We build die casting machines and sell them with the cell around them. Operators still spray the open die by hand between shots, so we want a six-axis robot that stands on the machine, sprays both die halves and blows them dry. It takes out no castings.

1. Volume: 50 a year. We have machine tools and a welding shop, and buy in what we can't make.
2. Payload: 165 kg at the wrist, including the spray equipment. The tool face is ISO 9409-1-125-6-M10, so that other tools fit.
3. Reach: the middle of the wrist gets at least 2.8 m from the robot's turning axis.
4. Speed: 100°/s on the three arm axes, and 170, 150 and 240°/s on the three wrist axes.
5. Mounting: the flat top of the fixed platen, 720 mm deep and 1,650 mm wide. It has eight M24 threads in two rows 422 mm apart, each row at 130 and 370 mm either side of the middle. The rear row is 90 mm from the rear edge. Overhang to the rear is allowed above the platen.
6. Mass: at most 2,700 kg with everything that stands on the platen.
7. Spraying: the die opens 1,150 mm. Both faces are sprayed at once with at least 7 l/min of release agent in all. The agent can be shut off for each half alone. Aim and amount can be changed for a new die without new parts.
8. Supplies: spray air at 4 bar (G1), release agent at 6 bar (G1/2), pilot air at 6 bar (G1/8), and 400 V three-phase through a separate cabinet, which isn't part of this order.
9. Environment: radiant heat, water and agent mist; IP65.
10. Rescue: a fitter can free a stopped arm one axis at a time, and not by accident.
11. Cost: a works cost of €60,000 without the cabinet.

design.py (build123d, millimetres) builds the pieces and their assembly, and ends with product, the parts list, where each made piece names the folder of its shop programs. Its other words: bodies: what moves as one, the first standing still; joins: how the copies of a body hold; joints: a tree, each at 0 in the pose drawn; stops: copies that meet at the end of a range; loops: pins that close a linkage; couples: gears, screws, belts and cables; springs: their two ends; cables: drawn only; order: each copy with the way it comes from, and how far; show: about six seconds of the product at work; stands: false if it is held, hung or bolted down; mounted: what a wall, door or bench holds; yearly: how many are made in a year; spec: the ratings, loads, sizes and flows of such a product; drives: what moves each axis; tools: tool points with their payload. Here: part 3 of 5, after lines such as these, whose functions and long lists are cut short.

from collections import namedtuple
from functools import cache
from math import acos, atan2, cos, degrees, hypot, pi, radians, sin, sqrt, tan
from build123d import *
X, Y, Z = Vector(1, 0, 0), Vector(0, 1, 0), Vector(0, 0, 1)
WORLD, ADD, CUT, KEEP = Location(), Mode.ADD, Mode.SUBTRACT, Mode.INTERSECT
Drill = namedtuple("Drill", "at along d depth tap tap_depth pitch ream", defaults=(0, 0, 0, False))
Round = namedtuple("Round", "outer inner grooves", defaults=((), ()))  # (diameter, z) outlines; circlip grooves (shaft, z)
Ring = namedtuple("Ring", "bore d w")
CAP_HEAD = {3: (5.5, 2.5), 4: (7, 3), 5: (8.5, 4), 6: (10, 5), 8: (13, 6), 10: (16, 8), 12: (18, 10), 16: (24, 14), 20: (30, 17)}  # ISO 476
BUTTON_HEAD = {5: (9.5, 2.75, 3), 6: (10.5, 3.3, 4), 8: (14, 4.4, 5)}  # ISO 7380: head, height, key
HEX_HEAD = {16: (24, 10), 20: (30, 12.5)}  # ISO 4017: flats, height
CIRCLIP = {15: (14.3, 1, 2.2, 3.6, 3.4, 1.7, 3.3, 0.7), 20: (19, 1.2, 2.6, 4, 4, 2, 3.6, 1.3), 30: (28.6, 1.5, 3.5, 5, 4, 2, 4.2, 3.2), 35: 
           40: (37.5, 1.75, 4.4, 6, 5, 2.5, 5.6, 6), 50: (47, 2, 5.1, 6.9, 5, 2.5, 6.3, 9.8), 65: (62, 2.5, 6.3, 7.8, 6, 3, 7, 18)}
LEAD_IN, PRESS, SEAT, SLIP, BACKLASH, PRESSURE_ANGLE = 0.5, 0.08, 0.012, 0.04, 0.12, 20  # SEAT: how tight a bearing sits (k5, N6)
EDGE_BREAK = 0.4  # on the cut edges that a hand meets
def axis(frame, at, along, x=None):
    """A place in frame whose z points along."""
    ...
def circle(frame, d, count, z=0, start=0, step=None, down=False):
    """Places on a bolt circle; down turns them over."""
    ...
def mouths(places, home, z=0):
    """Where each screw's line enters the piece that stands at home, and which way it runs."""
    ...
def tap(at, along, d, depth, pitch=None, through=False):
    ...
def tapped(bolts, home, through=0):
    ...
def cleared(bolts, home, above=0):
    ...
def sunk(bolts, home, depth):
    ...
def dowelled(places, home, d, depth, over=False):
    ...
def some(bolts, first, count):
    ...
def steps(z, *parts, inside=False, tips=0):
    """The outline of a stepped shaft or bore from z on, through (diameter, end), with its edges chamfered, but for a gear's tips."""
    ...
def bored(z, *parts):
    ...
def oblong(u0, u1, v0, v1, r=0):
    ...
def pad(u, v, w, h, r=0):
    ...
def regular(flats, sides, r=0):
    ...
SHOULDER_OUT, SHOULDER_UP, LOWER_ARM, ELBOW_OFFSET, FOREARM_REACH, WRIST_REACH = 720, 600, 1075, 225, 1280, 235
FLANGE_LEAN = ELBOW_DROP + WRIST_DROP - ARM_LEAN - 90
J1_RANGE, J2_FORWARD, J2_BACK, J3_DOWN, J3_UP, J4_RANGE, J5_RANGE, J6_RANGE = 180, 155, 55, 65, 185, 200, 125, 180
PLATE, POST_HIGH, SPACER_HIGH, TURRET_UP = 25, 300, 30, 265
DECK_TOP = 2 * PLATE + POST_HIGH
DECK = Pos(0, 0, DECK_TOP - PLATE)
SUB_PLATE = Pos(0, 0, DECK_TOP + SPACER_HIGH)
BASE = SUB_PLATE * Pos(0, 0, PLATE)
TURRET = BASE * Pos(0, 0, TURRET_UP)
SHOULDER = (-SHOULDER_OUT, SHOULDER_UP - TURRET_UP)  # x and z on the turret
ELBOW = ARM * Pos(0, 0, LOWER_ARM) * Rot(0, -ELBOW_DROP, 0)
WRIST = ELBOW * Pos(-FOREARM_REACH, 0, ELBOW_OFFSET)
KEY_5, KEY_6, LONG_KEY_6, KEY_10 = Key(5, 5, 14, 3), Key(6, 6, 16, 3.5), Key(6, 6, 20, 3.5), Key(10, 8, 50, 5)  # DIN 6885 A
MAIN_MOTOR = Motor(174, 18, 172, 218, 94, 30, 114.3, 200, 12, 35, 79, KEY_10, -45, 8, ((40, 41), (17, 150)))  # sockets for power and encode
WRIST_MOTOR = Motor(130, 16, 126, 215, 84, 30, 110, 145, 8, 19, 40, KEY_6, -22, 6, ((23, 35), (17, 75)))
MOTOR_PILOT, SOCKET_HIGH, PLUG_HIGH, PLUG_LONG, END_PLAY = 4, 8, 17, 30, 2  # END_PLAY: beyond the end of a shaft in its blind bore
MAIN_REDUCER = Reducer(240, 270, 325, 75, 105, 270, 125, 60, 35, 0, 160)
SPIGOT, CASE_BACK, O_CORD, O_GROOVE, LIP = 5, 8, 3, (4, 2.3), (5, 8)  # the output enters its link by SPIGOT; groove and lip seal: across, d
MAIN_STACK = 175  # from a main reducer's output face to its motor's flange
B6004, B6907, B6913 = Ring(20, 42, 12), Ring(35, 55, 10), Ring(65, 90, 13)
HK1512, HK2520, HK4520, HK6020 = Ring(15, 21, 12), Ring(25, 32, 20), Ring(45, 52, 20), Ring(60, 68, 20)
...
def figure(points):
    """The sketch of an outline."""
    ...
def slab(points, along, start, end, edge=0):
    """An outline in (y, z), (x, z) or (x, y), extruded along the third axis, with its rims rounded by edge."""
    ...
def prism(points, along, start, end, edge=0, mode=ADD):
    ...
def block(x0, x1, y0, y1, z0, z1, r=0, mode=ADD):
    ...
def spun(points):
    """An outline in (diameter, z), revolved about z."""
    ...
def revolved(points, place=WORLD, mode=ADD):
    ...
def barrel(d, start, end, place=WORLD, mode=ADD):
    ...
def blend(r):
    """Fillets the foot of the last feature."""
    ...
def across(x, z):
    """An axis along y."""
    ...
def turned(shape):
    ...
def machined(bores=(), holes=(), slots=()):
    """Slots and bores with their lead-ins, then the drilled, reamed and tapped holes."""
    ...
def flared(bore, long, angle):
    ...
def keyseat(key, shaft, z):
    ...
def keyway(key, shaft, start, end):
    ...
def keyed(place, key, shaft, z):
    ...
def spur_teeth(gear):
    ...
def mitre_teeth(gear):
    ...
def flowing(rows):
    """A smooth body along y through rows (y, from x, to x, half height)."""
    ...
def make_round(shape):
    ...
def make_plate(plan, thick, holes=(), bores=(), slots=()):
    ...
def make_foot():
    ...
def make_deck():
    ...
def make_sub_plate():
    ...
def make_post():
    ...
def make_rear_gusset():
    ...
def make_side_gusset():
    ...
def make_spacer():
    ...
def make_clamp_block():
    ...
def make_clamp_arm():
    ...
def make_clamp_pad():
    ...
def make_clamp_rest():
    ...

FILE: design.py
@cache
def make_adjuster_block():
    return make_plate(oblong(0, ADJUSTER[0], -ADJUSTER[1] / 2, ADJUSTER[1] / 2), ADJUSTER[2], ADJUSTER_HOLES)


# ---------------------------------------------------------------- base and connection box


def base_form():
    with BuildPart() as part:
        prism(BASE_PLAN, Z, BASE_LIFT, BASE_HIGH, 4)
        for foot in BASE_FEET:
            prism(foot, Z, 0, BASE_FOOT)
        revolved(BASE_NECK)
        blend(4)
        prism(SNOUT, Y, -SNOUT_HALF, SNOUT_HALF)
        prism(BASE_STEP, Y, -BASE_HALF, BASE_HALF, mode=CUT)
        block(*BASE_LUG, 6)
        prism(pad(BASE_PAD_X, 94, 40, 124, 5), Y, -BASE_HALF - 6, BASE_HALF + 6, 2)
        blend(4)
        block(*BASE_NOTCH, 6, CUT)
        prism(BASE_ROOM, Z, -20, BASE_HIGH - BASE_ROOF - 4, 10, CUT)
        revolved(NECK_ROOM, mode=CUT)
        prism(SNOUT_ROOM, Y, 22 - SNOUT_HALF, SNOUT_HALF - 22, 8, CUT)
    return part.part


def make_base():
    with BuildPart() as part:
        add(base_form())
        machined(BASE_BORES, BASE_HOLES, BASE_SLOTS)
    return part.part


def make_cable_sleeve():
    with BuildPart() as part:
        turned(SLEEVE)
        machined(holes=cleared(SLEEVE_SCREWS, SLEEVE_AT))
    return part.part


def make_box_cover():
    low, top, inner = BOX_Z[0], BOX_Z[1], BOX_HALF - SHEET
    with BuildPart() as part:
        prism([(-BOX_HALF, low), (-BOX_HALF, top, 2 * SHEET), (BOX_HALF, top, 2 * SHEET), (BOX_HALF, low),
               (inner, low), (inner, top - SHEET, SHEET), (-inner, top - SHEET, SHEET), (-inner, low)], X, *BOX_X)
        prism(pad(BOX_X[0], 0, 2 * BOX_TOP_NOTCH[0], BOX_TOP_NOTCH[1]), Z, low, top, mode=CUT)
        prism(pad(BOX_X[0], low, 2 * BOX_SIDE_NOTCH[0], 2 * BOX_SIDE_NOTCH[1]), Y, -BOX_HALF, BOX_HALF, mode=CUT)
        cut_faces = part.faces().filter_by(GeomType.PLANE).filter_by(lambda face: face.area < SHEET * face.outer_wire().length)
        chamfer(cut_faces.edges().filter_by(lambda edge: edge.length > 1.5 * SHEET), EDGE_BREAK)
        machined(holes=cleared(BOX_SCREWS, BASE))
    return part.part


TRAY_HOLES = [*cleared(BATTERY_SCREWS, BASE), *cleared(STANDOFF_SCREWS, BASE),
              *(Drill(*mouth, d + 0.5, SHEET + 1) for mouth, d in zip(mouths([*PANEL_SOCKETS, KEY_SWITCH_AT, BOX_VENT], BASE), (*PANEL_THREADS, KEY_SWITCH[0], VENT[0]))),
              *(Drill(*mouth, BUTTON_HOLE, SHEET + 1) for mouth in mouths(BOOTS, BASE)),
              *(Drill(Vector(RECESS_X if at.Z < RECESS_Z else BOX_X[1], at.Y, at.Z), along, DRIVER_WAY, SHEET + 1) for at, along in mouths(TRAY_SCREWS.places, BASE))]
TRAY_INSIDE = [(BOX_X[1] - SHEET, TRAY_TOP), (BOX_X[1] - SHEET, RECESS_Z + SHEET, SHEET), (RECESS_X - SHEET, RECESS_Z + SHEET, 2 * SHEET),
               (RECESS_X - SHEET, BOX_Z[0] + SHEET, SHEET), (TRAY_FRONT, BOX_Z[0] + SHEET)]
BOX_WALL_AT, BOX_SIDES = axis(BASE, (SNOUT_END, 0, 0), X), [axis(BASE, (0, y, 0), -Y) for y in (-BOX_ROOM_HALF, BOX_ROOM_HALF + SHEET)]
RIM_HOLES = tapped(LID_SCREWS, RIM_AT, RIM_THICK)


def make_box_tray():
    low, rear = BOX_Z[0], BOX_X[1]
    with BuildPart() as part:
        prism([(TRAY_FRONT, low), (RECESS_X, low, 2 * SHEET), (RECESS_X, RECESS_Z, SHEET), (rear, RECESS_Z, 2 * SHEET), (rear, TRAY_TOP), *TRAY_INSIDE], Y, -TRAY_HALF, TRAY_HALF)
        machined(holes=TRAY_HOLES)
    return part.part


def make_box_wall():
    return make_plate(oblong(-TRAY_HALF, TRAY_HALF, BOX_Z[0], TRAY_TOP), THICK_SHEET, [*cleared(TRAY_SCREWS, BOX_WALL_AT), Drill(Vector(GLAND_Y, GLAND_Z), Z, GLAND[0] + 0.5, THICK_SHEET + 1)])


@cache
def make_box_side():
    return make_plate([*TRAY_INSIDE, (TRAY_FRONT, TRAY_TOP)], SHEET)


def make_frame(thick, holes):
    with BuildPart() as part:
        prism(LID_PLAN, Z, 0, thick)
        prism(RIM_WINDOW, Z, 0, thick, mode=CUT)
        machined(holes=holes)
    return part.part


def make_box_rim():
    return make_frame(RIM_THICK, RIM_HOLES)


def make_lid_gasket():
    return make_frame(GASKET, cleared(LID_SCREWS, LID_AT))


def make_box_lid():
    return make_plate(LID_PLAN, THICK_SHEET, cleared(LID_SCREWS, LID_AT))


@cache
def make_cover_strip():
    return make_plate(pad(0, 0, *COVER_STRIP, 3), STRIP_THICK, cleared(some(BOX_SCREWS, 0, 2), COVER_STRIPS[0]))


# The hood guards the two sockets and their angled plugs. Its slope's x runs downhill from the tab's bend, and z outward from its underside.
HOOD_FACE = Pos(2 * SHEET, 0, 0) * Rot(0, 90 - HOOD_SLOPE, 0) * Pos(0, 0, -2 * SHEET)
HOOD_CHEEK = [(14, -SHEET), (HOOD_LONG, -SHEET), (HOOD_LONG, -6), (105, -54), (38, -7), (14, -7)]


def make_socket_hood():
    inner = HOOD_HALF - 2 * SHEET
    with BuildPart() as part:
        block(0, SHEET, -inner, inner, 0, HOOD_TAB)
        revolve(figure(oblong(0, SHEET, -inner, inner)), Axis((2 * SHEET, 0, 0), -Y), HOOD_SLOPE)
        add(HOOD_FACE * slab(oblong(0, HOOD_LONG, -inner, inner), Z, 0, SHEET))
        for side in (-1, 1):
            rim = HOOD_FACE * (Plane.XZ.offset(-side * inner) * figure(oblong(HOOD_CHEEK[0][0], HOOD_LONG, 0, SHEET)))
            revolve(rim, Axis((0, side * inner, -SHEET), X * -side).located(HOOD_FACE), 90)
            add(HOOD_FACE * slab(HOOD_CHEEK, Y, *sorted((side * (HOOD_HALF - SHEET), side * HOOD_HALF))))
        machined(holes=HOOD_HOLES)
    return part.part


def make_board():
    with BuildPart() as part:
        with BuildSketch():
            Rectangle(*BOARD)
            with Locations(*BOARD_HOLES):
                Circle(1.6, mode=CUT)
        extrude(amount=BOARD_THICK)
    return part.part

# ---------------------------------------------------------------- turret


def turret_form():
    shoulder, motor_y = across(*SHOULDER), (TURRET.inverse() * J2_MOTOR).position.Y
    with BuildPart() as part:
        revolved(TURNTABLE)
        prism(FLOOR_PLAN, Z, *FLOOR_Z)
        blend(5)
        block(*FLOOR_EDGE)
        for outline, along, places in ((NEAR_RIB, X, NEAR_RIBS), (FAR_RIB, X, FAR_RIBS), (FRONT_RIB, Y, FRONT_RIBS)):
            add([slab(outline, along, at - RIB / 2, at + RIB / 2) for at in places])
        for x in FORK_PADS:
            prism(pad(x, FORK_PAD_Z, *FORK_PAD, 3), Y, 258, 294)
        block(*FLOOR_BOSS, 3)
        barrel(40, FLOOR_Z[0] - 6, FLOOR_Z[0] + 2, Pos(*BEAM_FOOT))
        blend(3)
        # The far wall carries one trunnion, and runs forward as a hollow beam to the shoulder
        add(slab(REAR_WALL, Y, *WALL_Y, 4) - slab(CABLE_ARCH, Y, 0, BEAM_Y))
        blend(5)
        prism(BEAM, Y, WALL_Y[0] - 1, BEAM_Y, 5)
        revolved(oblong(0, BEAM_NOSE, 20, BEAM_Y + 2)[:2] + [(BEAM_NOSE, BEAM_Y + 2, 6), (0, BEAM_Y + 2)], shoulder)
        revolved(SHOULDER_HUB, shoulder)
        for lug in TURRET_LUGS:
            add(Pos(SHOULDER[0], 0, SHOULDER[1]) * slab(lug, Y, SKIRT_Y + 4, 24, 3))
        add(Pos(SHOULDER[0], 0, SHOULDER[1]) * slab(BACK_STOP, Y, SKIRT_Y + 7, -44))
        prism(BUTTRESS, Z, *BUTTRESS_Z, 4)
        blend(5)
        block(*CROSS_RIB, 5)
        block(*WALL_CAP, 6)
        barrel(PIN_HEAD[0] + 2, BALANCER_Y + TRUNNION_HALF, BALANCER_Y + TRUNNION_HALF + TRUNNION_BOSS, across(*TRUNNION))
        prism(pad(*WALL_PAD, *ACCESSORY_PAD, 12), Y, WALL_Y[0] + 10, WALL_Y[1] + 8, 2)
        blend(4)
        # Pedestal of the turning motor
        under = PEDESTAL_TOP - PEDESTAL_PLATE
        revolved([(0, 100), (PEDESTAL + 18, 100), (PEDESTAL + 18, FLOOR_Z[1] + 1), (PEDESTAL, FLOOR_Z[1] + 2, 7), (PEDESTAL, under - 2, 7), (PEDESTAL + 20, under + 1), (0, under + 1)], Pos(0, J1_CENTRES))
        prism(pad(0, J1_CENTRES, MAIN_MOTOR.flange, MAIN_MOTOR.flange, 8), Z, under, PEDESTAL_TOP)
        # Cored rooms
        revolved(GEAR_ROOM, mode=CUT)
        barrel(HK6020.bore + 4, FLOOR_Z[0] - 10, PEDESTAL_TOP - 28, Pos(0, J1_CENTRES), CUT)
        barrel(J1_WAY[0] + 3, PEDESTAL_TOP - J1_WAY[1] + 3, PEDESTAL_TOP - 28, Pos(0, J1_CENTRES), CUT)
        prism(BEAM_ROOM, Y, WALL_Y[0] + 17, BEAM_Y - 17, 8, CUT)
        prism(BUTTRESS_ROOM, Z, BUTTRESS_Z[0] + 18, BUTTRESS_Z[1] - 22, 6, CUT)
        add([Pos(SHOULDER[0], 0, SHOULDER[1]) * slab(room, Y, SKIRT_Y + 20, 0) for room in LUG_ROOMS], mode=CUT)
        prism(BEAM_WINDOW, Y, WALL_Y[0] - 2, WALL_Y[1], mode=CUT)
        prism(BEAM_HATCH, Z, 470, 510, mode=CUT)
        well = shoulder * spun([(0, motor_y - WELL_BOSS), (MOTOR_WELL - 4, motor_y - WELL_BOSS, 6), (MOTOR_WELL, BEAM_Y + 5), (0, BEAM_Y + 5)])
        add(well & slab(pad(SHOULDER[0], SHOULDER[1] + 20, 2 * MOTOR_WELL, 2 * WELL_FLAT + 30), Y, 0, 2 * BEAM_Y), mode=CUT)
        prism(pad(*SHOULDER, MAIN_MOTOR.flange, MAIN_MOTOR.flange, 12), Y, motor_y - WELL_BOSS - 2, motor_y)
        prism(J2_CABLE_WAY, X, -615, -530, mode=CUT)
        prism(BUTTRESS_WINDOW, X, -170, -130, mode=CUT)
    return part.part


def make_turret():
    with BuildPart() as part:
        add(turret_form())
        machined(TURRET_BORES, TURRET_HOLES)
    return part.part


def cheek_form():
    with BuildPart() as part:
        prism(CHEEK, Y, CHEEK_Y[0], CHEEK_Y[1] - 2, 4)
        prism(oblong(FLOOR_EDGE[0], FLOOR_EDGE[1], 80, FLOOR_Z[1], 3), Y, CHEEK_Y[1] - 10, CHEEK_Y[1])
        prism(CHEEK_STEP, Y, CHEEK_Y[0] - 10, CHEEK_Y[0] + 8, 3.5)
        blend(5)
        barrel(PIN_HEAD[0] + 2, BALANCER_Y - TRUNNION_HALF - TRUNNION_BOSS, BALANCER_Y - TRUNNION_HALF, across(*TRUNNION))
        for x, z in CHEEK_PADS:
            prism(pad(x, z, *ACCESSORY_PAD, 10), Y, CHEEK_Y[0] - 10, CHEEK_Y[0] + 8, 3)
            blend(5)
        for x in CHEEK_FEET:
            prism(pad(x, CHEEK_FOOT_Z - 1, FORK_PAD[0] + 6, FORK_PAD[1] + 2, 3), Y, CHEEK_Y[0] - 8, CHEEK_Y[0] + 8)
    return part.part


def make_cheek():
    with BuildPart() as part:
        add(cheek_form())
        machined(CHEEK_BORES, CHEEK_HOLES, CHEEK_SLOTS)
    return part.part


def make_centre_gear():
    with BuildPart() as part:
        turned(CENTRE_GEAR)
        machined(holes=cleared(CENTRE_SCREWS, CENTRE_GEAR_AT))
        spur_teeth(CENTRE_TEETH)
    return part.part


def make_pinion(shape, teeth, motor):
    with BuildPart() as part:
        turned(shape)
        keyway(motor.key, motor.shaft, 4 - motor.shaft_l, 0)
        spur_teeth(teeth)
    return part.part


def make_j1_pinion():
    return make_pinion(J1_PINION, J1_PINION_TEETH, MAIN_MOTOR)


def make_pin(shape, holes):
    with BuildPart() as part:
        turned(shape)
        machined(holes=holes)
    return part.part


@cache
def make_trunnion_pin():
    return make_pin(TRUNNION_PIN, TRUNNION_PIN_HOLES)


# ---------------------------------------------------------------- lower arm


def lower_arm_form():
    shoulder, elbow, crank = across(0, 0), across(0, LOWER_ARM), across(*CRANK)
    with BuildPart() as part:
        prism(ARM_OUTLINE, Y, ARM_OUT - 5, 0)
        prism(ARM_FLANK, X, -300, 300, mode=KEEP)
        barrel(HUB_ARCH, ARM_OUT, -140, shoulder, CUT)
        revolved(SHOULDER_DISC, shoulder)
        revolved([(0, ARM_STEP), (ELBOW_HUB, ARM_STEP, 4), (ELBOW_HUB, ELBOW_FACE, 4), (0, ELBOW_FACE)], elbow)
        prism(ARM_LUG, Y, -150, -45, 3)
        blend(5)
        add([Pos(0, 0, LOWER_ARM) * slab(stop, Y, ARM_STEP - 6, ELBOW_STOP_Y) for stop in ELBOW_STOPS])
        barrel(24, ARCH_BOSS_Y, -200, across(*ARCH_BOSS))
        # Fork for the balancer's eye
        prism(FORK_CHEEK, Y, FORK_OUT - 8, FORK_Y[0] - 3, 4)
        barrel(28, FORK_OUT - 14, FORK_OUT, across(*FORK_BOSS))
        blend(3)
        barrel(CRANK_BOSS, FORK_OUT - 10, ARM_IN, crank)
        barrel(EYE_D + 60, *FORK_Y, crank, CUT)
        barrel(HUB_POCKET + 60, FORK_Y[0], SHOULDER_FACE + HUB_RELIEF, shoulder, CUT)
        # Cored rooms
        add(slab(ARM_ROOM, Y, ARM_OUT, 0) & slab(ARM_ROOM_FLANK, X, -300, 300), mode=CUT)
        for window in ARM_WINDOWS:
            prism(window, Y, ARM_OUT - 1, ARM_OUT + 30, mode=CUT)
        for port, deep in zip(ARM_PORTS, (ARM_IN, ARM_STEP)):
            prism(port, Y, deep - 30, deep, mode=CUT)
        add(slab(ARM_SCOOP, Y, ARM_STEP, 0) - Pos(0, -7, 0) * slab(ARM_FLANK, X, -300, 300), mode=CUT)
        add(slab(ARM_TROUGH, Y, ARM_FLANK[0][0] - TROUGH_DEEP, ARM_IN) - shoulder * spun(oblong(0, SHOULDER_DISC[1][0] + 4, ARM_STEP, 0)), mode=CUT)
        revolved([(0, ARM_STEP - 33), (284, ARM_STEP - 33, 10), (284, ELBOW_FACE + 20, 10), (HUB_POCKET - 4, ELBOW_FACE + 14), (HUB_POCKET - 4, ELBOW_FACE), (0, ELBOW_FACE)], elbow, CUT)
        revolved([(0, ARM_STEP - 30), (38, ARM_STEP - 30), (30, ELBOW_FACE + 3), (0, ELBOW_FACE + 3)], across(0, LOWER_ARM + HUB_SCREW_AT))
    return part.part


def make_lower_arm():
    with BuildPart() as part:
        add(lower_arm_form())
        machined(ARM_BORES + FORK_BORES, ARM_HOLES, ARM_SLOTS)
    return part.part


def make_grommet(port):
    (u0, v0, r), _, (u1, v1, _), _ = port
    with BuildPart() as part:
        prism(port, Z, 0, GROMMET_THICK)
        prism(oblong(u0 + GROMMET_RIM, u1 - GROMMET_RIM, v0 + GROMMET_RIM, v1 - GROMMET_RIM, r - GROMMET_RIM), Z, 0, GROMMET_THICK, mode=CUT)
    return part.part


def make_side_cover():
    return make_plate(SIDE_COVER, SIDE_COVER_THICK, cleared(SIDE_SCREWS, SIDE_COVER_AT))


@cache
def make_hub_cover():
    with BuildPart() as part:
        turned(HUB_COVER)
        machined(holes=HUB_COVER_HOLES)
    return part.part


def make_rod_pin():
    return make_pin(ROD_PIN, ROD_PIN_HOLES)


# ---------------------------------------------------------------- balancer


def casing_form():
    boss, inner, outer = CASING_BOSS
    with BuildPart() as part:
        revolved(CASING, Rot(0, 0, -90))
        add(Rot(0, 0, -90) * spun(CASING_COLLAR) & slab(regular(CASING_D + 2, 8, 12), Z, CASING_FRONT, CASING_REAR))
        revolved(CASING_ROOM, Rot(0, 0, -90), CUT)
        barrel(110, CASING_REAR - 20, CASING_REAR, mode=CUT)
        for side in (-1, 1):
            revolved([(0, inner), (boss, inner, 4), (boss, outer, 3), (0, outer)], axis(WORLD, (0, 0, 0), X * side))
            blend(5)
            for z in CASING_DIMPLES:
                barrel(50, -80, 80, Rot(0, 0, side * 25) * axis(WORLD, (0, CASING_D / 2 + 21, z), X), CUT)
    return part.part


def make_balancer_casing():
    with BuildPart() as part:
        add(casing_form())
        machined(CASING_BORES, CASING_HOLES)
    return part.part


def nose_form():
    with BuildPart() as part:
        prism(regular(CASING_D, 8, 12), Z, NOSE_FRONT, CASING_FRONT)
        prism([(CASING_D / 2 - NOSE_BEVEL, NOSE_FRONT), (CASING_D / 2, NOSE_FRONT), (CASING_D / 2, NOSE_FRONT + NOSE_BEVEL)], X, -CASING_D / 2, CASING_D / 2, mode=CUT)
        barrel(NOSE_SPIGOT.d, CASING_FRONT, NOSE_SPIGOT.at.Z)
        revolved(NOSE_ROOM, mode=CUT)
        barrel(NOSE_HUB, GUIDE_END, 0, mode=CUT)
    return part.part


def make_balancer_nose():
    with BuildPart() as part:
        add(nose_form())
        machined(NOSE_BORES, NOSE_HOLES)
    return part.part


def make_balancer_cap():
    with BuildPart() as part:
        barrel(CAP_D, 0, CAP_THICK)
        machined(holes=[*cleared(CAP_SCREWS, CAP_AT), Drill(Z * CAP_THICK, -Z, VENT[0] + 0.5, CAP_THICK + 1)])
    return part.part


def make_rod_eye():
    with BuildPart() as part:
        prism(EYE_OUTLINE, X, -EYE_WIDE / 2, EYE_WIDE / 2)
        machined(EYE_BORES, EYE_HOLES)
    return part.part


def make_guide_tube():
    return make_round(GUIDE_TUBE)


def make_balancer_rod():
    return make_round(ROD)


def make_spring_plate():
    return make_round(SPRING_PLATE)


def make_spring(size, fitted):
    return make_ring(Ring(size[0] - 2 * size[1], size[0], fitted))


# ---------------------------------------------------------------- elbow and forearm


def gearbox_section(wall, r):
    """The gearbox's outline in (y, z), wall under its skin."""
    outline = pad(0, ELBOW_OFFSET, 2 * (GEARBOX_HALF - wall), 2 * (GEARBOX_HALF - wall), r)
    return [*outline[:2], (*outline[2][:2], MOTOR_ROUND - wall), outline[3]]


def elbow_form():
    (front, rear), (y0, z0), waist, along = GEARBOX_X, COLLAR_FROM, GEARBOX_COLLAR[-1][1], axis(WORLD, (0, 0, ELBOW_OFFSET), X, -Z)
    with BuildPart() as part:
        prism(pad(0, ELBOW_OFFSET, 2 * GEARBOX_HALF, 2 * GEARBOX_HALF, 18), X, front, rear - 4, 2)
        prism(MOTOR_PAD, X, rear - 10, rear)
        prism(ELBOW_LEG, Y, -110, GEARBOX_HALF - 2, 5)
        blend(5)
        prism(ELBOW_LUG, Y, -180, -120, 4)
        for x, z in ELBOW_PADS:
            prism(pad(x, z, 88, 28, 12), Y, GEARBOX_HALF - 10, GEARBOX_HALF + 6, 2)
            blend(3)
        facet = slab(ELBOW_FACET, X, front - 10, 0)
        add([facet, slab(ELBOW_LEG_ROOM, Y, -56, GEARBOX_HALF - 18, 8) - Pos(0, 0, FACET_WALL) * facet], mode=CUT)
        prism(oblong(-249, -208, -70, 60, 10), Y, -94, -40, mode=CUT)
        add(slab(oblong(y0, PAD_OUT + 10, z0, GEARBOX_BOSS_TOP), X, front, waist) - along * spun(GEARBOX_COLLAR), mode=CUT)
        add(slab(oblong(y0, PAD_OUT + 10, z0, GEARBOX_BOSS_TOP), X, waist, MOTOR_ROUND_END) - slab(gearbox_section(0, 18), X, front, rear), mode=CUT)
        room = slab(gearbox_section(17, 20), X, front + 37, rear - GEARBOX_WALL, 6)
        add(room - slab(oblong(y0 - COLLAR_WALL, PAD_OUT, z0 - COLLAR_WALL, GEARBOX_BOSS_TOP), X, front, waist + COLLAR_WALL), mode=CUT)
        for boss in (Pos(x, y) for x in GEARBOX_BOSSES for y in GEARBOX_BOSS_Y):
            barrel(HOSE_BOSS[0], ELBOW_OFFSET + GEARBOX_HALF - 4, GEARBOX_BOSS_TOP, boss)
            blend(2)
        prism(oblong(-25, 95, -55, 60, 20), X, -175, -120, mode=CUT)
        barrel(ELBOW_DISC[0][0] + 4, -200, -80, across(0, 0), CUT)
        revolved(ELBOW_DISC, across(0, 0))
        blend(5)
        barrel(GEARBOX_ROOM, front, rear - GEARBOX_WALL, along, CUT)
        barrel(TAIL_BOSS[0], TAIL_SEAT_X, rear - GEARBOX_WALL / 2, along)
        blend(2)
        barrel(PINION_BOSS, -5, 60, ELBOW.inverse() * PINION_BEARING)
        barrel(PINION_ROOM, -50, 0, ELBOW.inverse() * PINION_BEARING, CUT)
        for motor, tips, deep in zip(WRIST_MOTORS[1:], PINION_TIPS[1:], PINION_ROOMS_DEEP):
            barrel(tips + 8, -deep, -GEARBOX_WALL, ELBOW.inverse() * motor, CUT)
    return part.part


def make_elbow_housing():
    with BuildPart() as part:
        add(elbow_form())
        machined(ELBOW_BORES + PINION_SEAT, ELBOW_HOLES)
    return part.part


def forearm_form():
    with BuildPart() as part:
        revolved(FOREARM_SKIN, Rot(0, 0, 180))
        for z in HOSE_BOSSES:
            revolved([(0, 60), (HOSE_BOSS[0] + 2, 60), (*HOSE_BOSS, 2), (0, HOSE_BOSS[1])], axis(WORLD, (0, 0, z), X))
            blend(5)
        revolved(FOREARM_ROOM, mode=CUT)
    return part.part


def make_forearm():
    with BuildPart() as part:
        add(forearm_form())
        machined(FOREARM_BORES, FOREARM_TOOLING + FOREARM_HOLES)
    return part.part


def make_wheel(shape, teeth, key, holes=()):
    with BuildPart() as part:
        turned(shape)
        keyway(key, shape.inner[1][0], shape.inner[0][1], shape.inner[-1][1])
        if holes:
            machined(holes=holes)
        spur_teeth(teeth)
    return part.part


def lightening(teeth):
    count, on, d = WHEEL_HOLES
    return [Drill(at, along, d, teeth.end - teeth.start + 1) for at, along in mouths(circle(WORLD, on, count, teeth.end, 30), WORLD)]


def make_shaft_wheel(k):
    return make_wheel(SHAFT_WHEELS[k], WHEEL_TEETH[k], KEY_6)


def make_motor_pinion(k):
    return make_pinion(MOTOR_PINIONS[k], MOTOR_PINION_TEETH[k], WRIST_MOTOR)


def drive_socket(socket):
    """A closed keyway that slides over the mitre gear's key, and the groove in which it ends."""
    keyway(socket.key, socket.bore, socket.start, socket.end)
    barrel(socket.relief, socket.end - socket.relief_w, socket.end, mode=CUT)


def make_outer_shaft():
    with BuildPart() as part:
        turned(OUTER_SHAFT)
        keyseat(LONG_KEY_6, WHEEL_BORES[0], OUTER_KEY)
        keyseat(KEY_6, WHEEL_BORES[0], WHEEL_AT[0] + WHEEL_HUB / 2)
    return part.part

def make_middle_shaft():
    with BuildPart() as part:
        turned(MIDDLE_SHAFT)
        keyseat(KEY_6, WHEEL_BORES[1], WHEEL_AT[1] + WHEEL_HUB / 2)
        drive_socket(MIDDLE_SOCKET)
    return part.part


def make_steady_bush():
    return make_round(STEADY_BUSH)


def make_inner_shaft():
    with BuildPart() as part:
        turned(INNER_SHAFT)
        keyseat(KEY_6, WHEEL_BORES[2], WHEEL_AT[2] + WHEEL_HUB / 2)
        drive_socket(INNER_SOCKET)
    return part.part


# ---------------------------------------------------------------- wrist


@cache
def make_mitre(shape, gear, key, shaft, z):
    with BuildPart() as part:
        turned(shape)
        keyseat(key, shaft, z)
        mitre_teeth(gear)
    return part.part


def make_hollow_mitre():
    return make_mitre(HOLLOW_MITRE, BIG_MITRE, LONG_KEY_6, 35, BIG_KEY)


def make_pivot_mitre():
    return make_mitre(PIVOT_MITRE, BIG_MITRE, LONG_KEY_6, 30, PIVOT_KEY)


def make_small_mitre():
    return make_mitre(SOLID_MITRE, SMALL_MITRE, KEY_5, 15, SMALL_KEY)


def make_quill():
    return make_round(QUILL)


def make_bearing_ring():
    return make_round(BEARING_RING)


def wrist_form():
    along, cross = WRIST.inverse() * ALONG_ARM, WRIST.inverse() * ACROSS_ARM
    with BuildPart() as part:
        add(flowing(WRIST_NECK))
        revolved(WRIST_COLLAR, axis(WORLD, (0, 0, 0), X))
        # The neck is scooped where the tilting body swings past
        for side in (-1, 1):
            revolved(TILT_SWEEP, Rot(0, 90 + side * J5_RANGE, 0) * Rot(0, 0, 90), CUT)
            add(Rot(0, 90 + side * J5_RANGE, 0) * slab(CHEEK_SWEEP, Y, TILT_CHEEK_Y[0] - 4, TILT_CHEEK_Y[1]), mode=CUT)
        revolved(HUB_SWEEP, across(0, 0) * Rot(0, 0, 180), CUT)
        revolved([(0, SEAM_Y), (DRUM_D, SEAM_Y), (DRUM_D, DRUM_Y[1], 2), (0, DRUM_Y[1])], across(0, 0) * Rot(0, 0, 180))
        blend(8)
        for place in (along, cross):
            revolved(MITRE_ROOM, place, CUT)
        with Locations(along):
            Sphere(36, mode=CUT)
    return part.part


def make_wrist_housing():
    with BuildPart() as part:
        add(wrist_form())
        machined(WRIST_BORES, WRIST_HOLES, WRIST_SLOTS)
    return part.part


def wrist_cover_form():
    with BuildPart() as part:
        revolved([(0, SEAM_Y), (DRUM_D, SEAM_Y), (DRUM_D - 2, DRUM_Y[0], 5), (0, DRUM_Y[0])], across(0, 0) * Rot(0, 0, 180))
        add(flowing(COVER_TAIL))
        blend(8)
        add([WRIST.inverse() * at * slab(TAIL_FLUTE, Z, TAIL_SPOT_FACES[0].depth, 90) for at in TAIL_SCREWS.places], mode=CUT)
        revolved([(0, SEAM_Y), (217, SEAM_Y), (216, DRUM_Y[0] + 9, 8), (62, DRUM_Y[0] + 9, 4), (60, -PIVOT_TAIL), (0, -PIVOT_TAIL)], across(0, 0) * Rot(0, 0, 180), CUT)
        revolved([(0, SEAM_Y), (74, SEAM_Y), (73, -SMALL_TAIL - 3, 5), (0, -SMALL_TAIL - 3)], across(CROSS_SHAFT, 0), CUT)
    return part.part


def make_wrist_cover():
    with BuildPart() as part:
        add(wrist_cover_form())
        machined(COVER_BORES + TAIL_SPOT_FACES, COVER_HOLES, COVER_SLOTS)
    return part.part


def tilting_form():
    with BuildPart() as part:
        revolved(TILT_SKIN, Rot(0, 0, 90))
        revolved([(0, -75), (TILT_HUB, -75), (TILT_HUB, -60, 20), (124, -10), (0, -10)], across(0, 0))
        blend(10)
        prism(TILT_CHEEK, Y, *TILT_CHEEK_Y, 8)
        prism(CHEEK_ROOM, Y, 52, TILT_CHEEK_Y[1] - 12, 5, CUT)
        barrel(70, 0, 60, across(0, 0), CUT)
        for place in (axis(WORLD, (0, 0, 0), -Y), axis(WORLD, (0, 0, 0), -Z)):
            revolved(MITRE_ROOM, place, CUT)
        Sphere(46, mode=CUT)
    return part.part


def make_tilting_body():
    with BuildPart() as part:
        add(tilting_form())
        machined(TILT_BORES, TILT_HOLES, TILT_SLOTS)
        barrel(QUILL_GROOVE.d, QUILL_GROOVE.at.Z, QUILL_GROOVE.at.Z + QUILL_GROOVE.depth, mode=CUT)
    return part.part


def make_tool_flange():
    with BuildPart() as part:
        turned(TOOL_FLANGE)
        machined(FLANGE_BORES, FLANGE_HOLES, FLANGE_SLOTS)
    return part.part


# ---------------------------------------------------------------- lance and spray head


def make_lance_adapter():
    with BuildPart() as part:
        turned(ADAPTER)
        machined(ADAPTER_BORES, ADAPTER_HOLES, ADAPTER_SLOTS)
    return part.part


def make_lance():
    with BuildPart() as part:
        with BuildSketch():
            RectangleRounded(LANCE, LANCE, LANCE_R)
            RectangleRounded(LANCE - 2 * LANCE_WALL, LANCE - 2 * LANCE_WALL, LANCE_R - LANCE_WALL, mode=CUT)
        extrude(amount=LANCE_LONG + LANCE)
        split(bisect_by=Plane(Pos(0, 0, LANCE_LONG) * Rot(0, -FLANGE_LEAN, 0)), keep=Keep.BOTTOM)
    return part.part


def make_lance_foot():
    return make_plate(pad(0, 0, LANCE_FOOT, LANCE_FOOT), LANCE_FOOT_THICK, cleared(LANCE_SCREWS, HEAD), sunk(LANCE_SCREWS, HEAD, LANCE_FOOT_THICK - LANCE_SCREWS.grip))


def make_head_crown():
    with BuildPart() as part:
        block(-HEAD_X, HEAD_X, -HEAD_Y, HEAD_Y, -CROWN, 0)
        block(-ROOM_X, ROOM_X, -ROOM_Y, ROOM_Y, -CROWN - LEDGE, -CROWN)
        prism(HEAD_POCKET, Z, -CROWN - LEDGE, -CROWN_ROOF, mode=CUT)
        machined(CROWN_BORES, CROWN_HOLES)
    return part.part


def make_head_floor():
    with BuildPart() as part:
        block(-ROOM_X, ROOM_X, -ROOM_Y, ROOM_Y, 0, LEDGE)
        for x in BAY_X:
            prism(pad(x, 0, *BAY), Z, SKIN, LEDGE, mode=CUT)
        machined(holes=FLOOR_HOLES)
    return part.part


def make_nozzle_plate(side):
    with BuildPart() as part:
        prism(SIDE_PLAN, Z, -SIDE_THICK, 0)
        prism(SIDE_POCKET, Z, -SIDE_THICK, -SKIN, mode=CUT)
        machined(holes=SIDE_HOLES[side])
    return part.part


@cache
def make_head_cover():
    return make_plate(HEAD_COVER_PLAN, COVER_THICK, cleared(some(HEAD_COVER_SCREWS, 0, 8), HEAD_COVERS[0]))


def block_section(size):
    half, rise = size.wide / 2, size.wide / 2 * tan(radians(size.slope))
    return [(-half, 0), (half, 0), (half, size.thick - rise), (-half, size.thick + rise)]


@cache
def make_nozzle_block(size):
    with BuildPart() as part:
        prism(block_section(size), X, -size.long / 2, size.long / 2)
        for y, z, d in block_voids(size):
            barrel(d, -size.long / 2, size.long / 2, axis(WORLD, (0, y, z), X), CUT)
        machined(holes=block_holes(size))
    return part.part


def make_nozzle():
    return make_round(NOZZLE)


@cache
def make_horn():
    mouth = HORN_D - 2 * HORN_WALL
    lean = atan2((mouth - HORN_THROAT) / 2, HORN_LONG)
    outside = [(HORN_HOLE, -HORN_WALL), (HORN_THROAT + 2 * HORN_WALL * tan(pi / 4 - lean / 2), -HORN_WALL, HORN_BEND + HORN_WALL), (HORN_D, HORN_LONG)]
    with BuildPart() as part:
        revolved([*outside, (mouth, HORN_LONG), (HORN_THROAT, 0, HORN_BEND), (HORN_HOLE, 0)])
    return part.part


def make_horn_collar():
    return make_ring(Ring(HORN_D - 2 * HORN_WALL, HORN_D, COLLAR_LONG))


def make_atomizer():
    half, front, back, high = ATOMIZER
    with BuildPart() as part:
        prism([(front, 0), (front, STEP_Z), (STEP_Y, STEP_Z), (STEP_Y, -high), (back, -high), (back, 0)], X, -half, half)
        machined(ATOMIZER_BORES, ATOMIZER_HOLES)
        for guide in STEM_GUIDES:
            flared(guide, *RING_LEAD_IN)
    return part.part


def make_needle_seat():
    return make_round(NEEDLE_SEAT)


def make_needle():
    return make_round(NEEDLE)


# ---------------------------------------------------------------- bought parts


@cache
def make_ring(ring):
    with BuildPart() as part:
        revolved(oblong(ring.bore, ring.d, 0, ring.w))
    return part.part


def make_inner_ring(bearing):
    """With its balls, drawn as one ridge that runs in the outer ring's race."""
    bore, d, w = bearing
    land, crest = bore + 0.3 * (d - bore), bore + 0.8 * (d - bore)
    return make_round(Round(((land, 0), (land, w / 4), (crest, w / 4), (crest, 3 * w / 4), (land, 3 * w / 4), (land, w)), ((bore, 0), (bore, w))))


def make_outer_ring(bearing):
    bore, d, w = bearing
    land, race, low, high = bore + 0.7 * (d - bore), bore + 0.8 * (d - bore) + 0.04, w / 4 - 0.02, 3 * w / 4 + 0.02
    return make_round(Round(((d, 0), (d, w)), ((land, 0), (land, low), (race, low), (race, high), (land, high), (land, w))))


@cache
def make_ball_ring(bearing):
    with BuildPart() as part:
        Sphere(bearing.ball / 2)
        revolved(oblong(bearing.bore, bearing.d, -bearing.w / 2, bearing.w / 2), mode=KEEP)
    return part.part


@cache
def make_ball_race(bearing):
    with BuildPart() as part:
        barrel(bearing.d, -bearing.race / 2, bearing.race / 2)
        Sphere(bearing.ball / 2 + 0.02, mode=CUT)
    return part.part


@cache
def make_swivel_socket():
    """With its lock nut, drawn tight on the ball."""
    with BuildPart() as part:
        barrel(NOZZLE_THREAD, -SWIVEL_STUD, 0)
        prism(regular(SWIVEL_FOOT[0], 6), Z, 0, SWIVEL_FOOT[1])
        prism(regular(SWIVEL_NUT[0], 6), Z, SWIVEL_FOOT[1], SWIVEL_NUT[1])
        with Locations((0, 0, SWIVEL_CENTRE)):
            Sphere(SWIVEL_BALL / 2 - 0.01, mode=CUT)
        barrel(10, -SWIVEL_STUD, SWIVEL_CENTRE, mode=CUT)
    return part.part


@cache
def make_swivel_ball():
    flats, top = SWIVEL_STEM
    floor = top - NOZZLE_STUD - 2.5
    with BuildPart() as part:
        Sphere(SWIVEL_BALL / 2)
        barrel(flats - 0.5, 0, top - 6)
        prism(regular(flats, 6), Z, top - 6, top)
        revolved([(0, -SWIVEL_BALL / 2), (14, -SWIVEL_BALL / 2), (8, floor), (NOZZLE_THREAD, floor), (NOZZLE_THREAD, top), (0, top)], mode=CUT)
    return part.part


@cache
def make_buffer():
    with BuildPart() as part:
        revolved([(0, -BUFFER_STUD[1]), (BUFFER_STUD[0], -BUFFER_STUD[1]), (BUFFER_STUD[0], 0), (BUFFER[0], 0), (*BUFFER, 2), (0, BUFFER[1])])
    return part.part


@cache
def make_lip_seal(seal):
    bore, d, w = seal
    third = (d - bore) / 3
    with BuildPart() as part:
        revolved([(bore + 1, 0), (d, 0), (d, w), (d - third, w), (d - third, w / 4), (bore + third, w / 4), (bore + third, w - 1), (bore + 1, w - 1), (bore, w - 2), (bore, w - 3)])
    return part.part


@cache
def make_o_ring(bore, cord):
    with BuildPart() as part:
        Torus((bore + cord) / 2, cord / 2)
    return part.part


@cache
def screw_shape(kind, d, length):
    shank = [(0, -length), (d - 1.2, -length), (d, 0.6 - length), (d, 0)]
    with BuildPart() as part:
        if kind == "ISO4017":
            revolved([*shank, (0, 0)])
            prism(regular(HEX_HEAD[d][0], 6), Z, 0, HEX_HEAD[d][1])
        elif kind == "ISO7380":
            head, high, key = BUTTON_HEAD[d]
            revolved([*shank, (head, 0), (head, 0.2 * high), (0.7 * head, high, 0.5 * high), (0, high)])
            prism(regular(key, 6), Z, 0.4 * high, high, mode=CUT)
        elif kind == "ISO4762":
            head, key = CAP_HEAD[d]
            revolved([*shank, (head, 0), (head, 0.9 * d), (head - 0.2 * d, d), (0, d)])
            prism(regular(key, 6), Z, 0.45 * d, d, mode=CUT)
        else:
            revolved([*shank, (0, 0)])
            prism(regular(d / 2, 6), Z, -5, 0, mode=CUT)
    return part.part


def screws(bolts):
    return [place * screw_shape(bolts.kind, bolts.d, bolts.length) for place in bolts.places]


def make_headless(d, length):
    return screw_shape("ISO4026", d, length)


@cache
def make_dog_screw():
    with BuildPart() as part:
        add(make_headless(*PIN_SCREW))
        barrel(PIN_DOG[0], -PIN_SCREW[1] - PIN_DOG[1], -PIN_SCREW[1])
    return part.part


@cache
def make_needle_cap():
    d, long, collar, high = NEEDLE_CAP
    with BuildPart() as part:
        turned(Round(steps(-long, (d, 0), (collar, high))))
        prism(regular(12, 6), Z, -5, high, mode=CUT)
    return part.part


@cache
def make_nut(d, flats, high):
    with BuildPart() as part:
        prism(regular(flats, 6), Z, 0, high)
        barrel(d, 0, high, mode=CUT)
    return part.part


def make_dowel(d, length):
    return make_round(Round(steps(0, (d, length))))


@cache
def make_key(key):
    with BuildPart() as part:
        with BuildSketch():
            SlotOverall(key.length, key.w)
        extrude(amount=key.h)
    return part.part


@cache
def make_circlip(shaft):
    groove, thick, back, lug, wide, hole, gap, _ = CIRCLIP[shaft]
    inner, aside, hanging = groove / 2, (gap + wide) / 2, (Align.CENTER, Align.MAX)
    with BuildPart() as part:
        with BuildSketch() as flat:
            with Locations((0, 0.2 * back)):
                Circle(inner + 0.8 * back)
            with Locations((-aside, -0.6 * inner), (aside, -0.6 * inner)):
                Rectangle(wide, inner + lug, align=hanging)
            Circle(inner + lug, mode=KEEP)
            Circle(inner, mode=CUT)
            Rectangle(gap, inner + 2 * lug, align=hanging, mode=CUT)
            fillet(flat.vertices(), 0.15 * back)
            with Locations(*((x, -sqrt((inner + lug - hole) ** 2 - aside ** 2)) for x in (-aside, aside))):
                Circle(hole / 2, mode=CUT)
        extrude(amount=thick)
    return part.part


def make_bore_circlip(clip):
    outer, aside, outward = clip.groove / 2, (clip.gap + clip.lug_w) / 2, (Align.MIN, Align.CENTER)
    eye = sqrt((outer - clip.lug + clip.hole) ** 2 - aside ** 2)
    with BuildPart() as part:
        with BuildSketch() as flat:
            Circle(outer + clip.back)
            with Locations((0.2 * clip.back, 0)):
                Circle(outer - 0.8 * clip.back, mode=CUT)
            with Locations((eye - clip.hole, 0)):
                Rectangle(clip.lug, clip.gap + 2 * clip.lug_w, align=outward)
            Circle(outer, mode=KEEP)
            Rectangle(clip.groove, clip.gap, align=outward, mode=CUT)
            fillet(flat.vertices(), 0.1 * clip.back)
            with Locations((eye, -aside), (eye, aside)):
                Circle(clip.hole / 2, mode=CUT)
        extrude(amount=clip.thick)
    return part.part


def motor_room(motor):
    """The bore in which the rotor turns, and where the brake begins."""
    return round(0.55 * motor.body), motor.length - 45


@cache
def make_motor(motor, seal=None):
    room, brake = motor_room(motor)
    with BuildPart() as part:
        prism(pad(0, 0, motor.flange, motor.flange, 8), Z, 0, motor.plate)
        prism(regular(motor.body, 8, 4), Z, motor.plate, motor.length)
        barrel(motor.pilot - SLIP, -MOTOR_PILOT, 0)
        for d, z in motor.sockets:
            barrel(d, 0, motor.body / 2 + SOCKET_HIGH, axis(WORLD, (0, 0, z), X))
        revolved([(0, -MOTOR_PILOT), (motor.shaft + 0.06, -MOTOR_PILOT), (motor.shaft + 0.06, 30), (room, 30), (room, brake), (room + 20, brake), (room + 20, motor.length - 8), (motor.shaft + 0.06, motor.length - 8),
                  (motor.shaft + 0.06, motor.length), (0, motor.length)], mode=CUT)
        if seal:
            barrel(seal.d, -MOTOR_PILOT, seal.w - MOTOR_PILOT, mode=CUT)
        machined(holes=cleared(motor_bolts(motor, [WORLD]), WORLD))
    return part.part


@cache
def make_rotor(motor):
    room, brake = motor_room(motor)
    with BuildPart() as part:
        turned(Round(steps(-motor.shaft_l, (motor.shaft, 30.05), (room - 2, brake - 0.05), (motor.shaft, motor.length - 1), (10, motor.length + 15))))
        keyseat(motor.key, motor.shaft, motor.key_at)
        machined(holes=[tap((0, 0, -motor.shaft_l), Z, motor.tap, 18)])
    return part.part


def make_brake(motor):
    room, brake = motor_room(motor)
    return make_round(Round(steps(brake, (room + 20, motor.length - 8)), bored(brake, (motor.shaft + 0.06, motor.length - 8))))


@cache
def make_encoder(motor):
    with BuildPart() as part:
        prism(regular(motor.cap, 8, 6), Z, motor.length, motor.length + motor.cap_h)
        fillet(part.edges().group_by(Axis.Z)[-1], 3)
        for lug in circle(WORLD, motor.cap + 4, 4, motor.length, 45):
            barrel(16, 0, 12, lug)
            add(lug * Pos(2.5, 0, 12) * screw_shape("ISO4762", 4, 8))
        barrel(10.06, motor.length, motor.length + 16, mode=CUT)
    return part.part


@cache
def make_plug(d):
    """A keyed right-angle plug; its lead leaves along x."""
    with BuildPart() as part:
        revolved([(0, 0), (d + 4, 0), (d + 4, PLUG_HIGH + d / 2 - 2, 4), (0, PLUG_HIGH + d / 2 - 2)])
        barrel(min(d - 7, 26), 0, PLUG_LONG, axis(WORLD, (0, 0, PLUG_HIGH), X))
        barrel(d, 0, SOCKET_HIGH, mode=CUT)
    return part.part


def make_reducer_case(size, bolts, home):
    lip = size.out + 2 * LIP[0]
    with BuildPart() as part:
        revolved([(lip, CASE_BACK), (size.body - SLIP, CASE_BACK), (size.body - SLIP, size.front), (size.flange, size.front), (size.flange, size.back),
                  (size.pilot - SLIP, size.back), (size.pilot - SLIP, size.length), (size.out + 0.06, size.length),
                  (size.out + 0.06, size.length - 9.97), (size.out + 8.06, size.length - 9.97), (size.out + 8.06, 21.97), (size.out + 0.06, 21.97),
                  (size.out + 0.06, CASE_BACK + LIP[1]), (lip, CASE_BACK + LIP[1])])
        deep = size.back - size.front - bolts.grip
        machined(sunk(bolts, home, deep) if deep else (), cleared(bolts, home))
    return part.part


def make_reducer_output(size, holes, bores=()):
    """The carrier; its two angular contact bearings are drawn as one ridge that runs in the case."""
    with BuildPart() as part:
        revolved([(size.bore, 0), (size.out - SLIP, 0), (size.out - SLIP, SPIGOT + 1), (size.out, SPIGOT + 2), (size.out, 22), (size.out + 8, 22), (size.out + 8, size.length - 10),
                  (size.out, size.length - 10), (size.out, size.length), (size.hub + 0.06, size.length), (size.hub + 0.06, size.hub_from + 20.03), (size.hub + 6.06, size.hub_from + 20.03),
                  (size.hub + 6.06, size.hub_from + 9.97), (size.hub + 0.06, size.hub_from + 9.97), (size.hub + 0.06, size.hub_from - 1), (size.bore, size.hub_from - 1)])
        if size.o_ring:
            revolved(pad(size.o_ring + O_CORD, 0, 2 * O_GROOVE[0], 2 * O_GROOVE[1]), mode=CUT)
        machined(bores, holes)
    return part.part


def make_reducer_input(size, shape, way=None, seat=None, holes=()):
    with BuildPart() as part:
        turned(shape)
        revolved(oblong(size.hub - 1, size.hub + 6, size.hub_from + 10, size.hub_from + 20))
        if way:
            keyway(*way)
        if seat:
            keyseat(*seat)
        if holes:
            machined(holes=holes)
    return part.part


@cache
def make_socket(thread, long, high):
    with BuildPart() as part:
        revolved([(0, -long), (thread, -long), (thread, 0), (thread + 8, 0), (thread + 8, 3), (thread - 2, 3), (thread - 2, high), (thread - 6, high), (thread - 6, 4), (0, 4)])
        block(thread / 2 - 5, thread / 2 - 2, -1, 1, 4, high)
    return part.part


@cache
def make_boot():
    """A diaphragm whose plunger works a button; its groove grips the sheet."""
    rim, tip = BUTTON_HOLE + 4, BUTTON_HIGH + BUTTON_GAP - STANDOFF - SHEET
    with BuildPart() as part:
        revolved([(8, -SHEET - 1), (rim - 2, -SHEET - 1), (rim - 2, -SHEET), (BUTTON_HOLE, -SHEET), (BUTTON_HOLE, 0), (rim, 0), (rim, 1.5, 1), (0, 1.5), (0, tip), (4, tip), (5, 0.7), (8, 0.7)])
    return part.part


def make_gland():
    d, flats, stud, high = GLAND
    with BuildPart() as part:
        revolved([(0, -stud), (d, -stud), (d, high, 6), (0, high)])
        for z in (0, 12):
            prism(regular(flats, 6), Z, z, z + 8)
        barrel(GLAND_BORE, -stud, high, mode=CUT)
        barrel(*GLAND_INSERT, mode=CUT)
    return part.part


def make_gland_insert():
    leads = [(EARTH_LEAD, EARTH_SPOT), *(pair for sizes, spots in zip(LEAD_SIZES, BUNDLES[0]) for pair in zip(sizes, spots))]
    with BuildPart() as part:
        barrel(*GLAND_INSERT)
        for d, (r, angle) in leads:
            barrel(d, *GLAND_INSERT[1:], Rot(0, 0, -angle) * Pos(0, GLAND_SPREAD * r), CUT)
    return part.part


@cache
def make_vent():
    d, long, flats, high = VENT
    with BuildPart() as part:
        barrel(d, -long, 0)
        prism(regular(flats, 6), Z, 0, high)
        barrel(d / 2, -long, high / 2, mode=CUT)
    return part.part


def make_key_switch():
    """The head, without its key."""
    d, bezel, high, _ = KEY_SWITCH
    with BuildPart() as part:
        revolved([(0, -16), (d, -16), (d, 0), (bezel, 0), (bezel, high, 2), (0, high)])
        block(-4, 4, -1, 1, 2, high, mode=CUT)
    return part.part


def make_contact_block():
    d, wide, _, deep = KEY_SWITCH
    with BuildPart() as part:
        prism(pad(0, 0, 40, wide, 3), Z, -deep, -SHEET)
        barrel(d, -16, 0, mode=CUT)
    return part.part


@cache
def make_earth_lug():
    hole, wide, thick = EARTH_LUG
    with BuildPart() as part:
        barrel(wide, 0, thick)
        block(0, LUG_LONG - 4, -2, 2, 0, thick)
        barrel(5.6, LUG_LONG - 6, LUG_LONG, axis(WORLD, (0, 0, 3), X))
        barrel(hole, 0, thick, mode=CUT)
    return part.part


@cache
def make_harness_clamp(ring, gap=STUD_GAP):
    bore, d, wide = ring
    with BuildPart() as part:
        barrel(d, -wide / 2, wide / 2, axis(WORLD, (0, 0, 0), X))
        prism(regular(13, 6), Z, -d / 2 - 9, 0)
        barrel(8, -gap - STUD_IN, 0)
        barrel(bore, -wide / 2, wide / 2, axis(WORLD, (0, 0, 0), X), CUT)
    return part.part


def make_battery():
    return make_plate(pad(0, 0, *BATTERY[:2], 4), BATTERY[2], tapped(BATTERY_SCREWS, BATTERY_AT))


@cache
def make_fitting(size):
    (d, _), stud, flats, high, tube, _ = size
    with BuildPart() as part:
        revolved([(tube - 2, -stud), (d, -stud), (d, 0), (tube + 6, 0), (tube + 6, high), (tube, high), (tube, high - 16), (tube - 2, high - 16)])
        add(make_nut(tube + 4, flats, 8))
    return part.part


@cache
def make_throttle():
    """With the lock nut and knob of its needle."""
    spindle = axis(WORLD, (0, 0, 16), X)
    with BuildPart() as part:
        add(make_fitting(THROTTLE))
        add(spindle * slab(regular(8, 6), Z, 4, 9))
        revolved([(0, 9), (4, 9), (4, 12), (8, 12), (8, 16), (0, 16)], spindle)
    return part.part


@cache
def make_jet():
    """Its check valve is left undrawn."""
    d, top, foot = JET
    with BuildPart() as part:
        revolved([(0, -foot), (d, -foot), (d, -2), (2, 0), (0, 0)])
        prism(regular(d + 1, 6), Z, 1 - top, 6 - top)
        revolved([(0, -foot), (3.5, -foot), (3.5, -3), (JET_ORIFICE, -1), (JET_ORIFICE, 0), (0, 0)], mode=CUT)
    return part.part

@cache
def make_valve():
    with BuildPart() as part:
        prism(pad(0, 0, *VALVE[:2], 2), Z, 0, VALVE[2])
        block(-11, 11, -VALVE[1] / 2 - 30, 0, 1, VALVE[2] - 1, 3)
        machined(holes=[*cleared(some(VALVE_SCREWS, 0, 2), VALVES[0]), *(Drill(Vector(side * (PILOT_Y - AGENT_Y) / 2, 0, 0), Z, 4, 8) for side in (-1, 1))])
    return part.part


# ---------------------------------------------------------------- where the small parts go

J1_INPUT_HOLES = tapped(CENTRE_SCREWS, J1)
MAIN_ROTORS = [J1_ROTOR, J2_MOTOR, J3_MOTOR]
MOTORS = [*((MAIN_MOTOR, at) for at in MAIN_MOTORS), *((WRIST_MOTOR, at) for at in WRIST_MOTORS)]
LEADS = [(-Z, Y), (Y, -Z), (-Y, -Z), (Z.rotate(Axis.X, 35), Z), (Z.rotate(Axis.X, -35), Z), (-Y, -Y)]  # the way each motor's power and encoder leads leave
PLUGS = [[axis(at, (motor.body / 2, 0, motor.sockets[k][1]), X, lead[k]) for (motor, at), lead in zip(MOTORS, LEADS)] for k in range(2)]
MAIN_KEYS = [keyed(at, KEY_10, MAIN_MOTOR.shaft, MAIN_MOTOR.key_at) for at in MAIN_ROTORS]
MOTOR_KEYS = [keyed(at, KEY_6, WRIST_MOTOR.shaft, WRIST_MOTOR.key_at) for at in WRIST_ROTORS]
WHEEL_KEYS = [keyed(ALONG_ARM, KEY_6, bore, z + WHEEL_HUB / 2) for bore, z in zip(WHEEL_BORES, WHEEL_AT)]
MITRE_KEYS = [*(keyed(at, LONG_KEY_6, 35, BIG_KEY) for at in QUILLS), keyed(J6_PIVOT, LONG_KEY_6, 30, PIVOT_KEY)]
INPUT_KEYS = [keyed(ALONG_ARM, LONG_KEY_6, 65, OUTER_KEY), keyed(J5_IN, LONG_KEY_6, 50, J5_KEY)]
SMALL_SHAFTS = [ALONG_ARM, J6_CROSS]
SMALL_KEYS = [keyed(at, KEY_5, 15, SMALL_KEY) for at in SMALL_SHAFTS]
QUILL_BEARINGS = [*(at * Pos(0, 0, z) for at in QUILLS for z in (QUILL_Z[0], QUILL_Z[1] - B6907.w)), J6_PIVOT * Pos(0, 0, QUILL_Z[0])]
SHAFT_BEARINGS = [ALONG_ARM * Pos(0, 0, z) for z in (OUTER_SHOULDERS[0] - B6913.w, OUTER_SHOULDERS[1])]
OUTER_SEALS = [axis(ALONG_ARM, (0, 0, z - way * (OUTER_SEAL.w + 1)), Z * way) for z, way in zip(OUTER_SHOULDERS, (-1, 1))]
MIDDLE_SEALS = [ALONG_ARM * Pos(0, 0, REAR_CUP_AT - MIDDLE_SEAL.w), J4 * Pos(0, 0, CARRIER_SEAL_SEAT.depth - MIDDLE_SEAL.w)]
TAIL_BEARINGS = [ALONG_ARM * Pos(0, 0, TAIL_AT), J6_PIVOT * Pos(0, 0, PIVOT_TAIL)]
GREASE_PLUGS = [*TURRET_PLUGS, *ELBOW_PLUGS, *FOREARM_PLUGS, *COVER_PLUGS, *WRIST_PLUGS, *TILT_PLUGS, *BASE_PLUGS, *NOSE_PLUGS]
VENTS = [(BOX_VENT, SHEET), (CAP_VENT, CAP_THICK)]
DOWELS = [*BASE_DOWELS, *CHEEK_DOWELS, *FLANGE_DOWEL, *J1_DOWEL, *MAIN_DOWELS, *J4_DOWEL, *J5_DOWEL, *J6_DOWEL]
PIN_LOCKS = [*TRUNNION_LOCKS, ROD_PIN_LOCK]
THREAD_INSERTS = [at * Pos(0, 0, -bolts.grip - deep - THREAD_INSERT.w) for bolts, deep in
                  ((J4_CASE_SCREWS, INSERT_SUNK), (J5_CASE_SCREWS, J5_INSERT_SUNK), (J6_CASE_SCREWS, INSERT_SUNK)) for at in bolts.places]
ROD_NUT, NEEDLE_TOP = (ROD_THREAD, 55, 31), 47
OVER = Rot(180, 0, 0)
EARTH_LUGS = [EARTH_STUD, BASE_EARTH_SCREW.places[0] * Pos(0, 0, -EARTH_LUG.w)]


def clocking(dowel, carrier):
    return dowelled(dowel, carrier, DOWEL[0], 11, True)


def blocks(size):
    return [at for block_size, at in BLOCKS if block_size == size]


if __name__ == "__main__":
    main_case = make_reducer_case(MAIN_REDUCER, some(MAIN_CASE_SCREWS, 0, 16), J2)
    main_output = make_reducer_output(MAIN_REDUCER, tapped(some(MAIN_OUT_SCREWS, 0, 12), J2_OUT) + clocking(MAIN_DOWELS[:1], J2_OUT))
    main_input = make_reducer_input(MAIN_REDUCER, MAIN_INPUT, way=(KEY_10, MAIN_MOTOR.shaft, MAIN_STACK - 75, MAIN_STACK))
    board = make_board()

    def output_seal(size):
        return Pos(0, 0, CASE_BACK) * make_lip_seal(Ring(size.out, size.out + 2 * LIP[0], LIP[1]))

    assembly = Compound(children=[
        WORLD * make_foot(),  # Foot-1
        *[Pos(x, y, PLATE) * make_post() for x in POST_X for y in POST_Y],  # Post
        *[Pos(x, side * (POST_Y[-1] + POST / 2), PLATE) * Rot(0, 0, side * 90) * Pos(0, GUSSET / 2) * Rot(90, 0, 0) * make_side_gusset() for x in POST_X for side in (-1, 1)],  # Side gusset
        *[Pos(POST_X[1] + POST / 2, y + GUSSET / 2, PLATE) * Rot(90, 0, 0) * make_rear_gusset() for y in POST_Y],  # Rear gusset
        DECK * make_deck(),  # Deck-1
        *[at * Pos(0, CLAMP_THICK / 2) * Rot(90, 0, 0) * make_clamp_block() for at in CLAMPS],  # Clamp block
        *[at * Pos(0, 0, CLAMP_HIGH) * make_clamp_arm() for at in CLAMPS],  # Clamp arm
        *[at * Pos(0, CLAMP_REACH) * make_clamp_rest() for at in CLAMPS],  # Clamp rest
        *[at * make_clamp_pad() for at in CLAMP_PADS],  # Clamp pad
        *screws(CLAMP_BOLTS),  # Clamp bolt
        *[Pos(x, y, DECK_TOP) * make_spacer() for x, y in SPACER_AT],  # Spacer
        SUB_PLATE * make_sub_plate(),  # Sub-plate-1
        *screws(SUB_SCREWS),  # Sub-plate screw
        *[BASE * Pos(ADJUSTER_X, y) * make_adjuster_block() for y in ADJUSTER_Y],  # Adjuster block
        *screws(ADJUSTER_BOLTS),  # Adjuster bolt
        BASE * make_base(),  # Base-1
        *screws(BASE_SCREWS),  # Base screw
        *[at * Pos(0, 0, -DOWEL[1] / 2) * make_dowel(*DOWEL) for at in DOWELS],  # Dowel
        SLEEVE_AT * make_cable_sleeve(),  # Cable sleeve-1
        *screws(SLEEVE_SCREWS),  # Sleeve screw
        BASE * make_box_tray(),  # Box tray-1
        BOX_WALL_AT * make_box_wall(),  # Box wall-1
        *[at * make_box_side() for at in BOX_SIDES],  # Box side
        RIM_AT * make_box_rim(),  # Box rim-1
        RIM_AT * Pos(0, 0, RIM_THICK) * make_lid_gasket(),  # Lid gasket-1
        LID_AT * make_box_lid(),  # Box lid-1
        *screws(LID_SCREWS),  # Lid screw
        GLAND_AT * make_gland(),  # Harness gland-1
        GLAND_AT * make_gland_insert(),  # Gland insert-1
        GLAND_AT * Pos(0, 0, -THICK_SHEET) * OVER * make_nut(*GLAND[:2], 6),  # Gland nut-1
        KEY_SWITCH_AT * make_key_switch(),  # Key switch-1
        KEY_SWITCH_AT * make_contact_block(),  # Key switch contacts-1
        *[at * make_boot() for at in BOOTS],  # Button boot
        *[at * make_cover_strip() for at in COVER_STRIPS],  # Cover strip
        *screws(TRAY_SCREWS),  # Tray screw
        BASE * make_box_cover(),  # Box cover-1
        *screws(BOX_SCREWS),  # Box screw
        HOOD * make_socket_hood(),  # Socket hood-1
        *[at * make_dowel(*WELD_STUD) for at in HOOD_STUDS],  # Hood stud
        EARTH_STUD * make_dowel(*WELD_STUD),  # Earth stud-1
        *[at * make_vent() for at, _ in VENTS],  # Membrane vent
        *[at * Pos(0, 0, -wall) * OVER * make_nut(*VENT_NUT) for at, wall in VENTS],  # Vent nut
        *screws(BASE_EARTH_SCREW),  # Base earth screw
        *[at * make_earth_lug() for at in EARTH_LUGS],  # Earth lug
        *[at * Pos(0, 0, grip) * make_nut(5, 8, 4.7) for studs, grip in ((HOOD_STUDS, SHEET), ([EARTH_STUD], EARTH_LUG.w)) for at in studs],  # Box nut
        PANEL_SOCKETS[0] * make_socket(PANEL_THREADS[0], PANEL_DEEP, 18),  # Power socket-1
        PANEL_SOCKETS[1] * make_socket(PANEL_THREADS[1], PANEL_DEEP, 18),  # Signal socket-1
        PANEL_SOCKETS[0] * Pos(0, 0, -SHEET) * OVER * make_nut(PANEL_THREADS[0], 70, 6),  # Power socket nut-1
        PANEL_SOCKETS[1] * Pos(0, 0, -SHEET) * OVER * make_nut(PANEL_THREADS[1], 46, 5),  # Signal socket nut-1
        BASE_CLAMP * make_harness_clamp(BASE_RING),  # Base harness clamp-1
        *[at * make_harness_clamp(ARM_RING) for at in (BEAM_CLAMP, *ARM_CLAMPS, ELBOW_CLAMP)],  # Harness clamp
        TURRET_CLAMP * make_harness_clamp(TURRET_RING, LONG_STUD_GAP),  # Tall harness clamp-1
        *[at * make_nut(3, STANDOFF_FLATS, STANDOFF) for at in STANDOFFS],  # Standoff
        *screws(STANDOFF_SCREWS),  # Standoff screw
        *[at * OVER * make_ring(BONDED_SEALS[3]) for at in STANDOFF_SCREWS.places],  # Standoff sealing washer
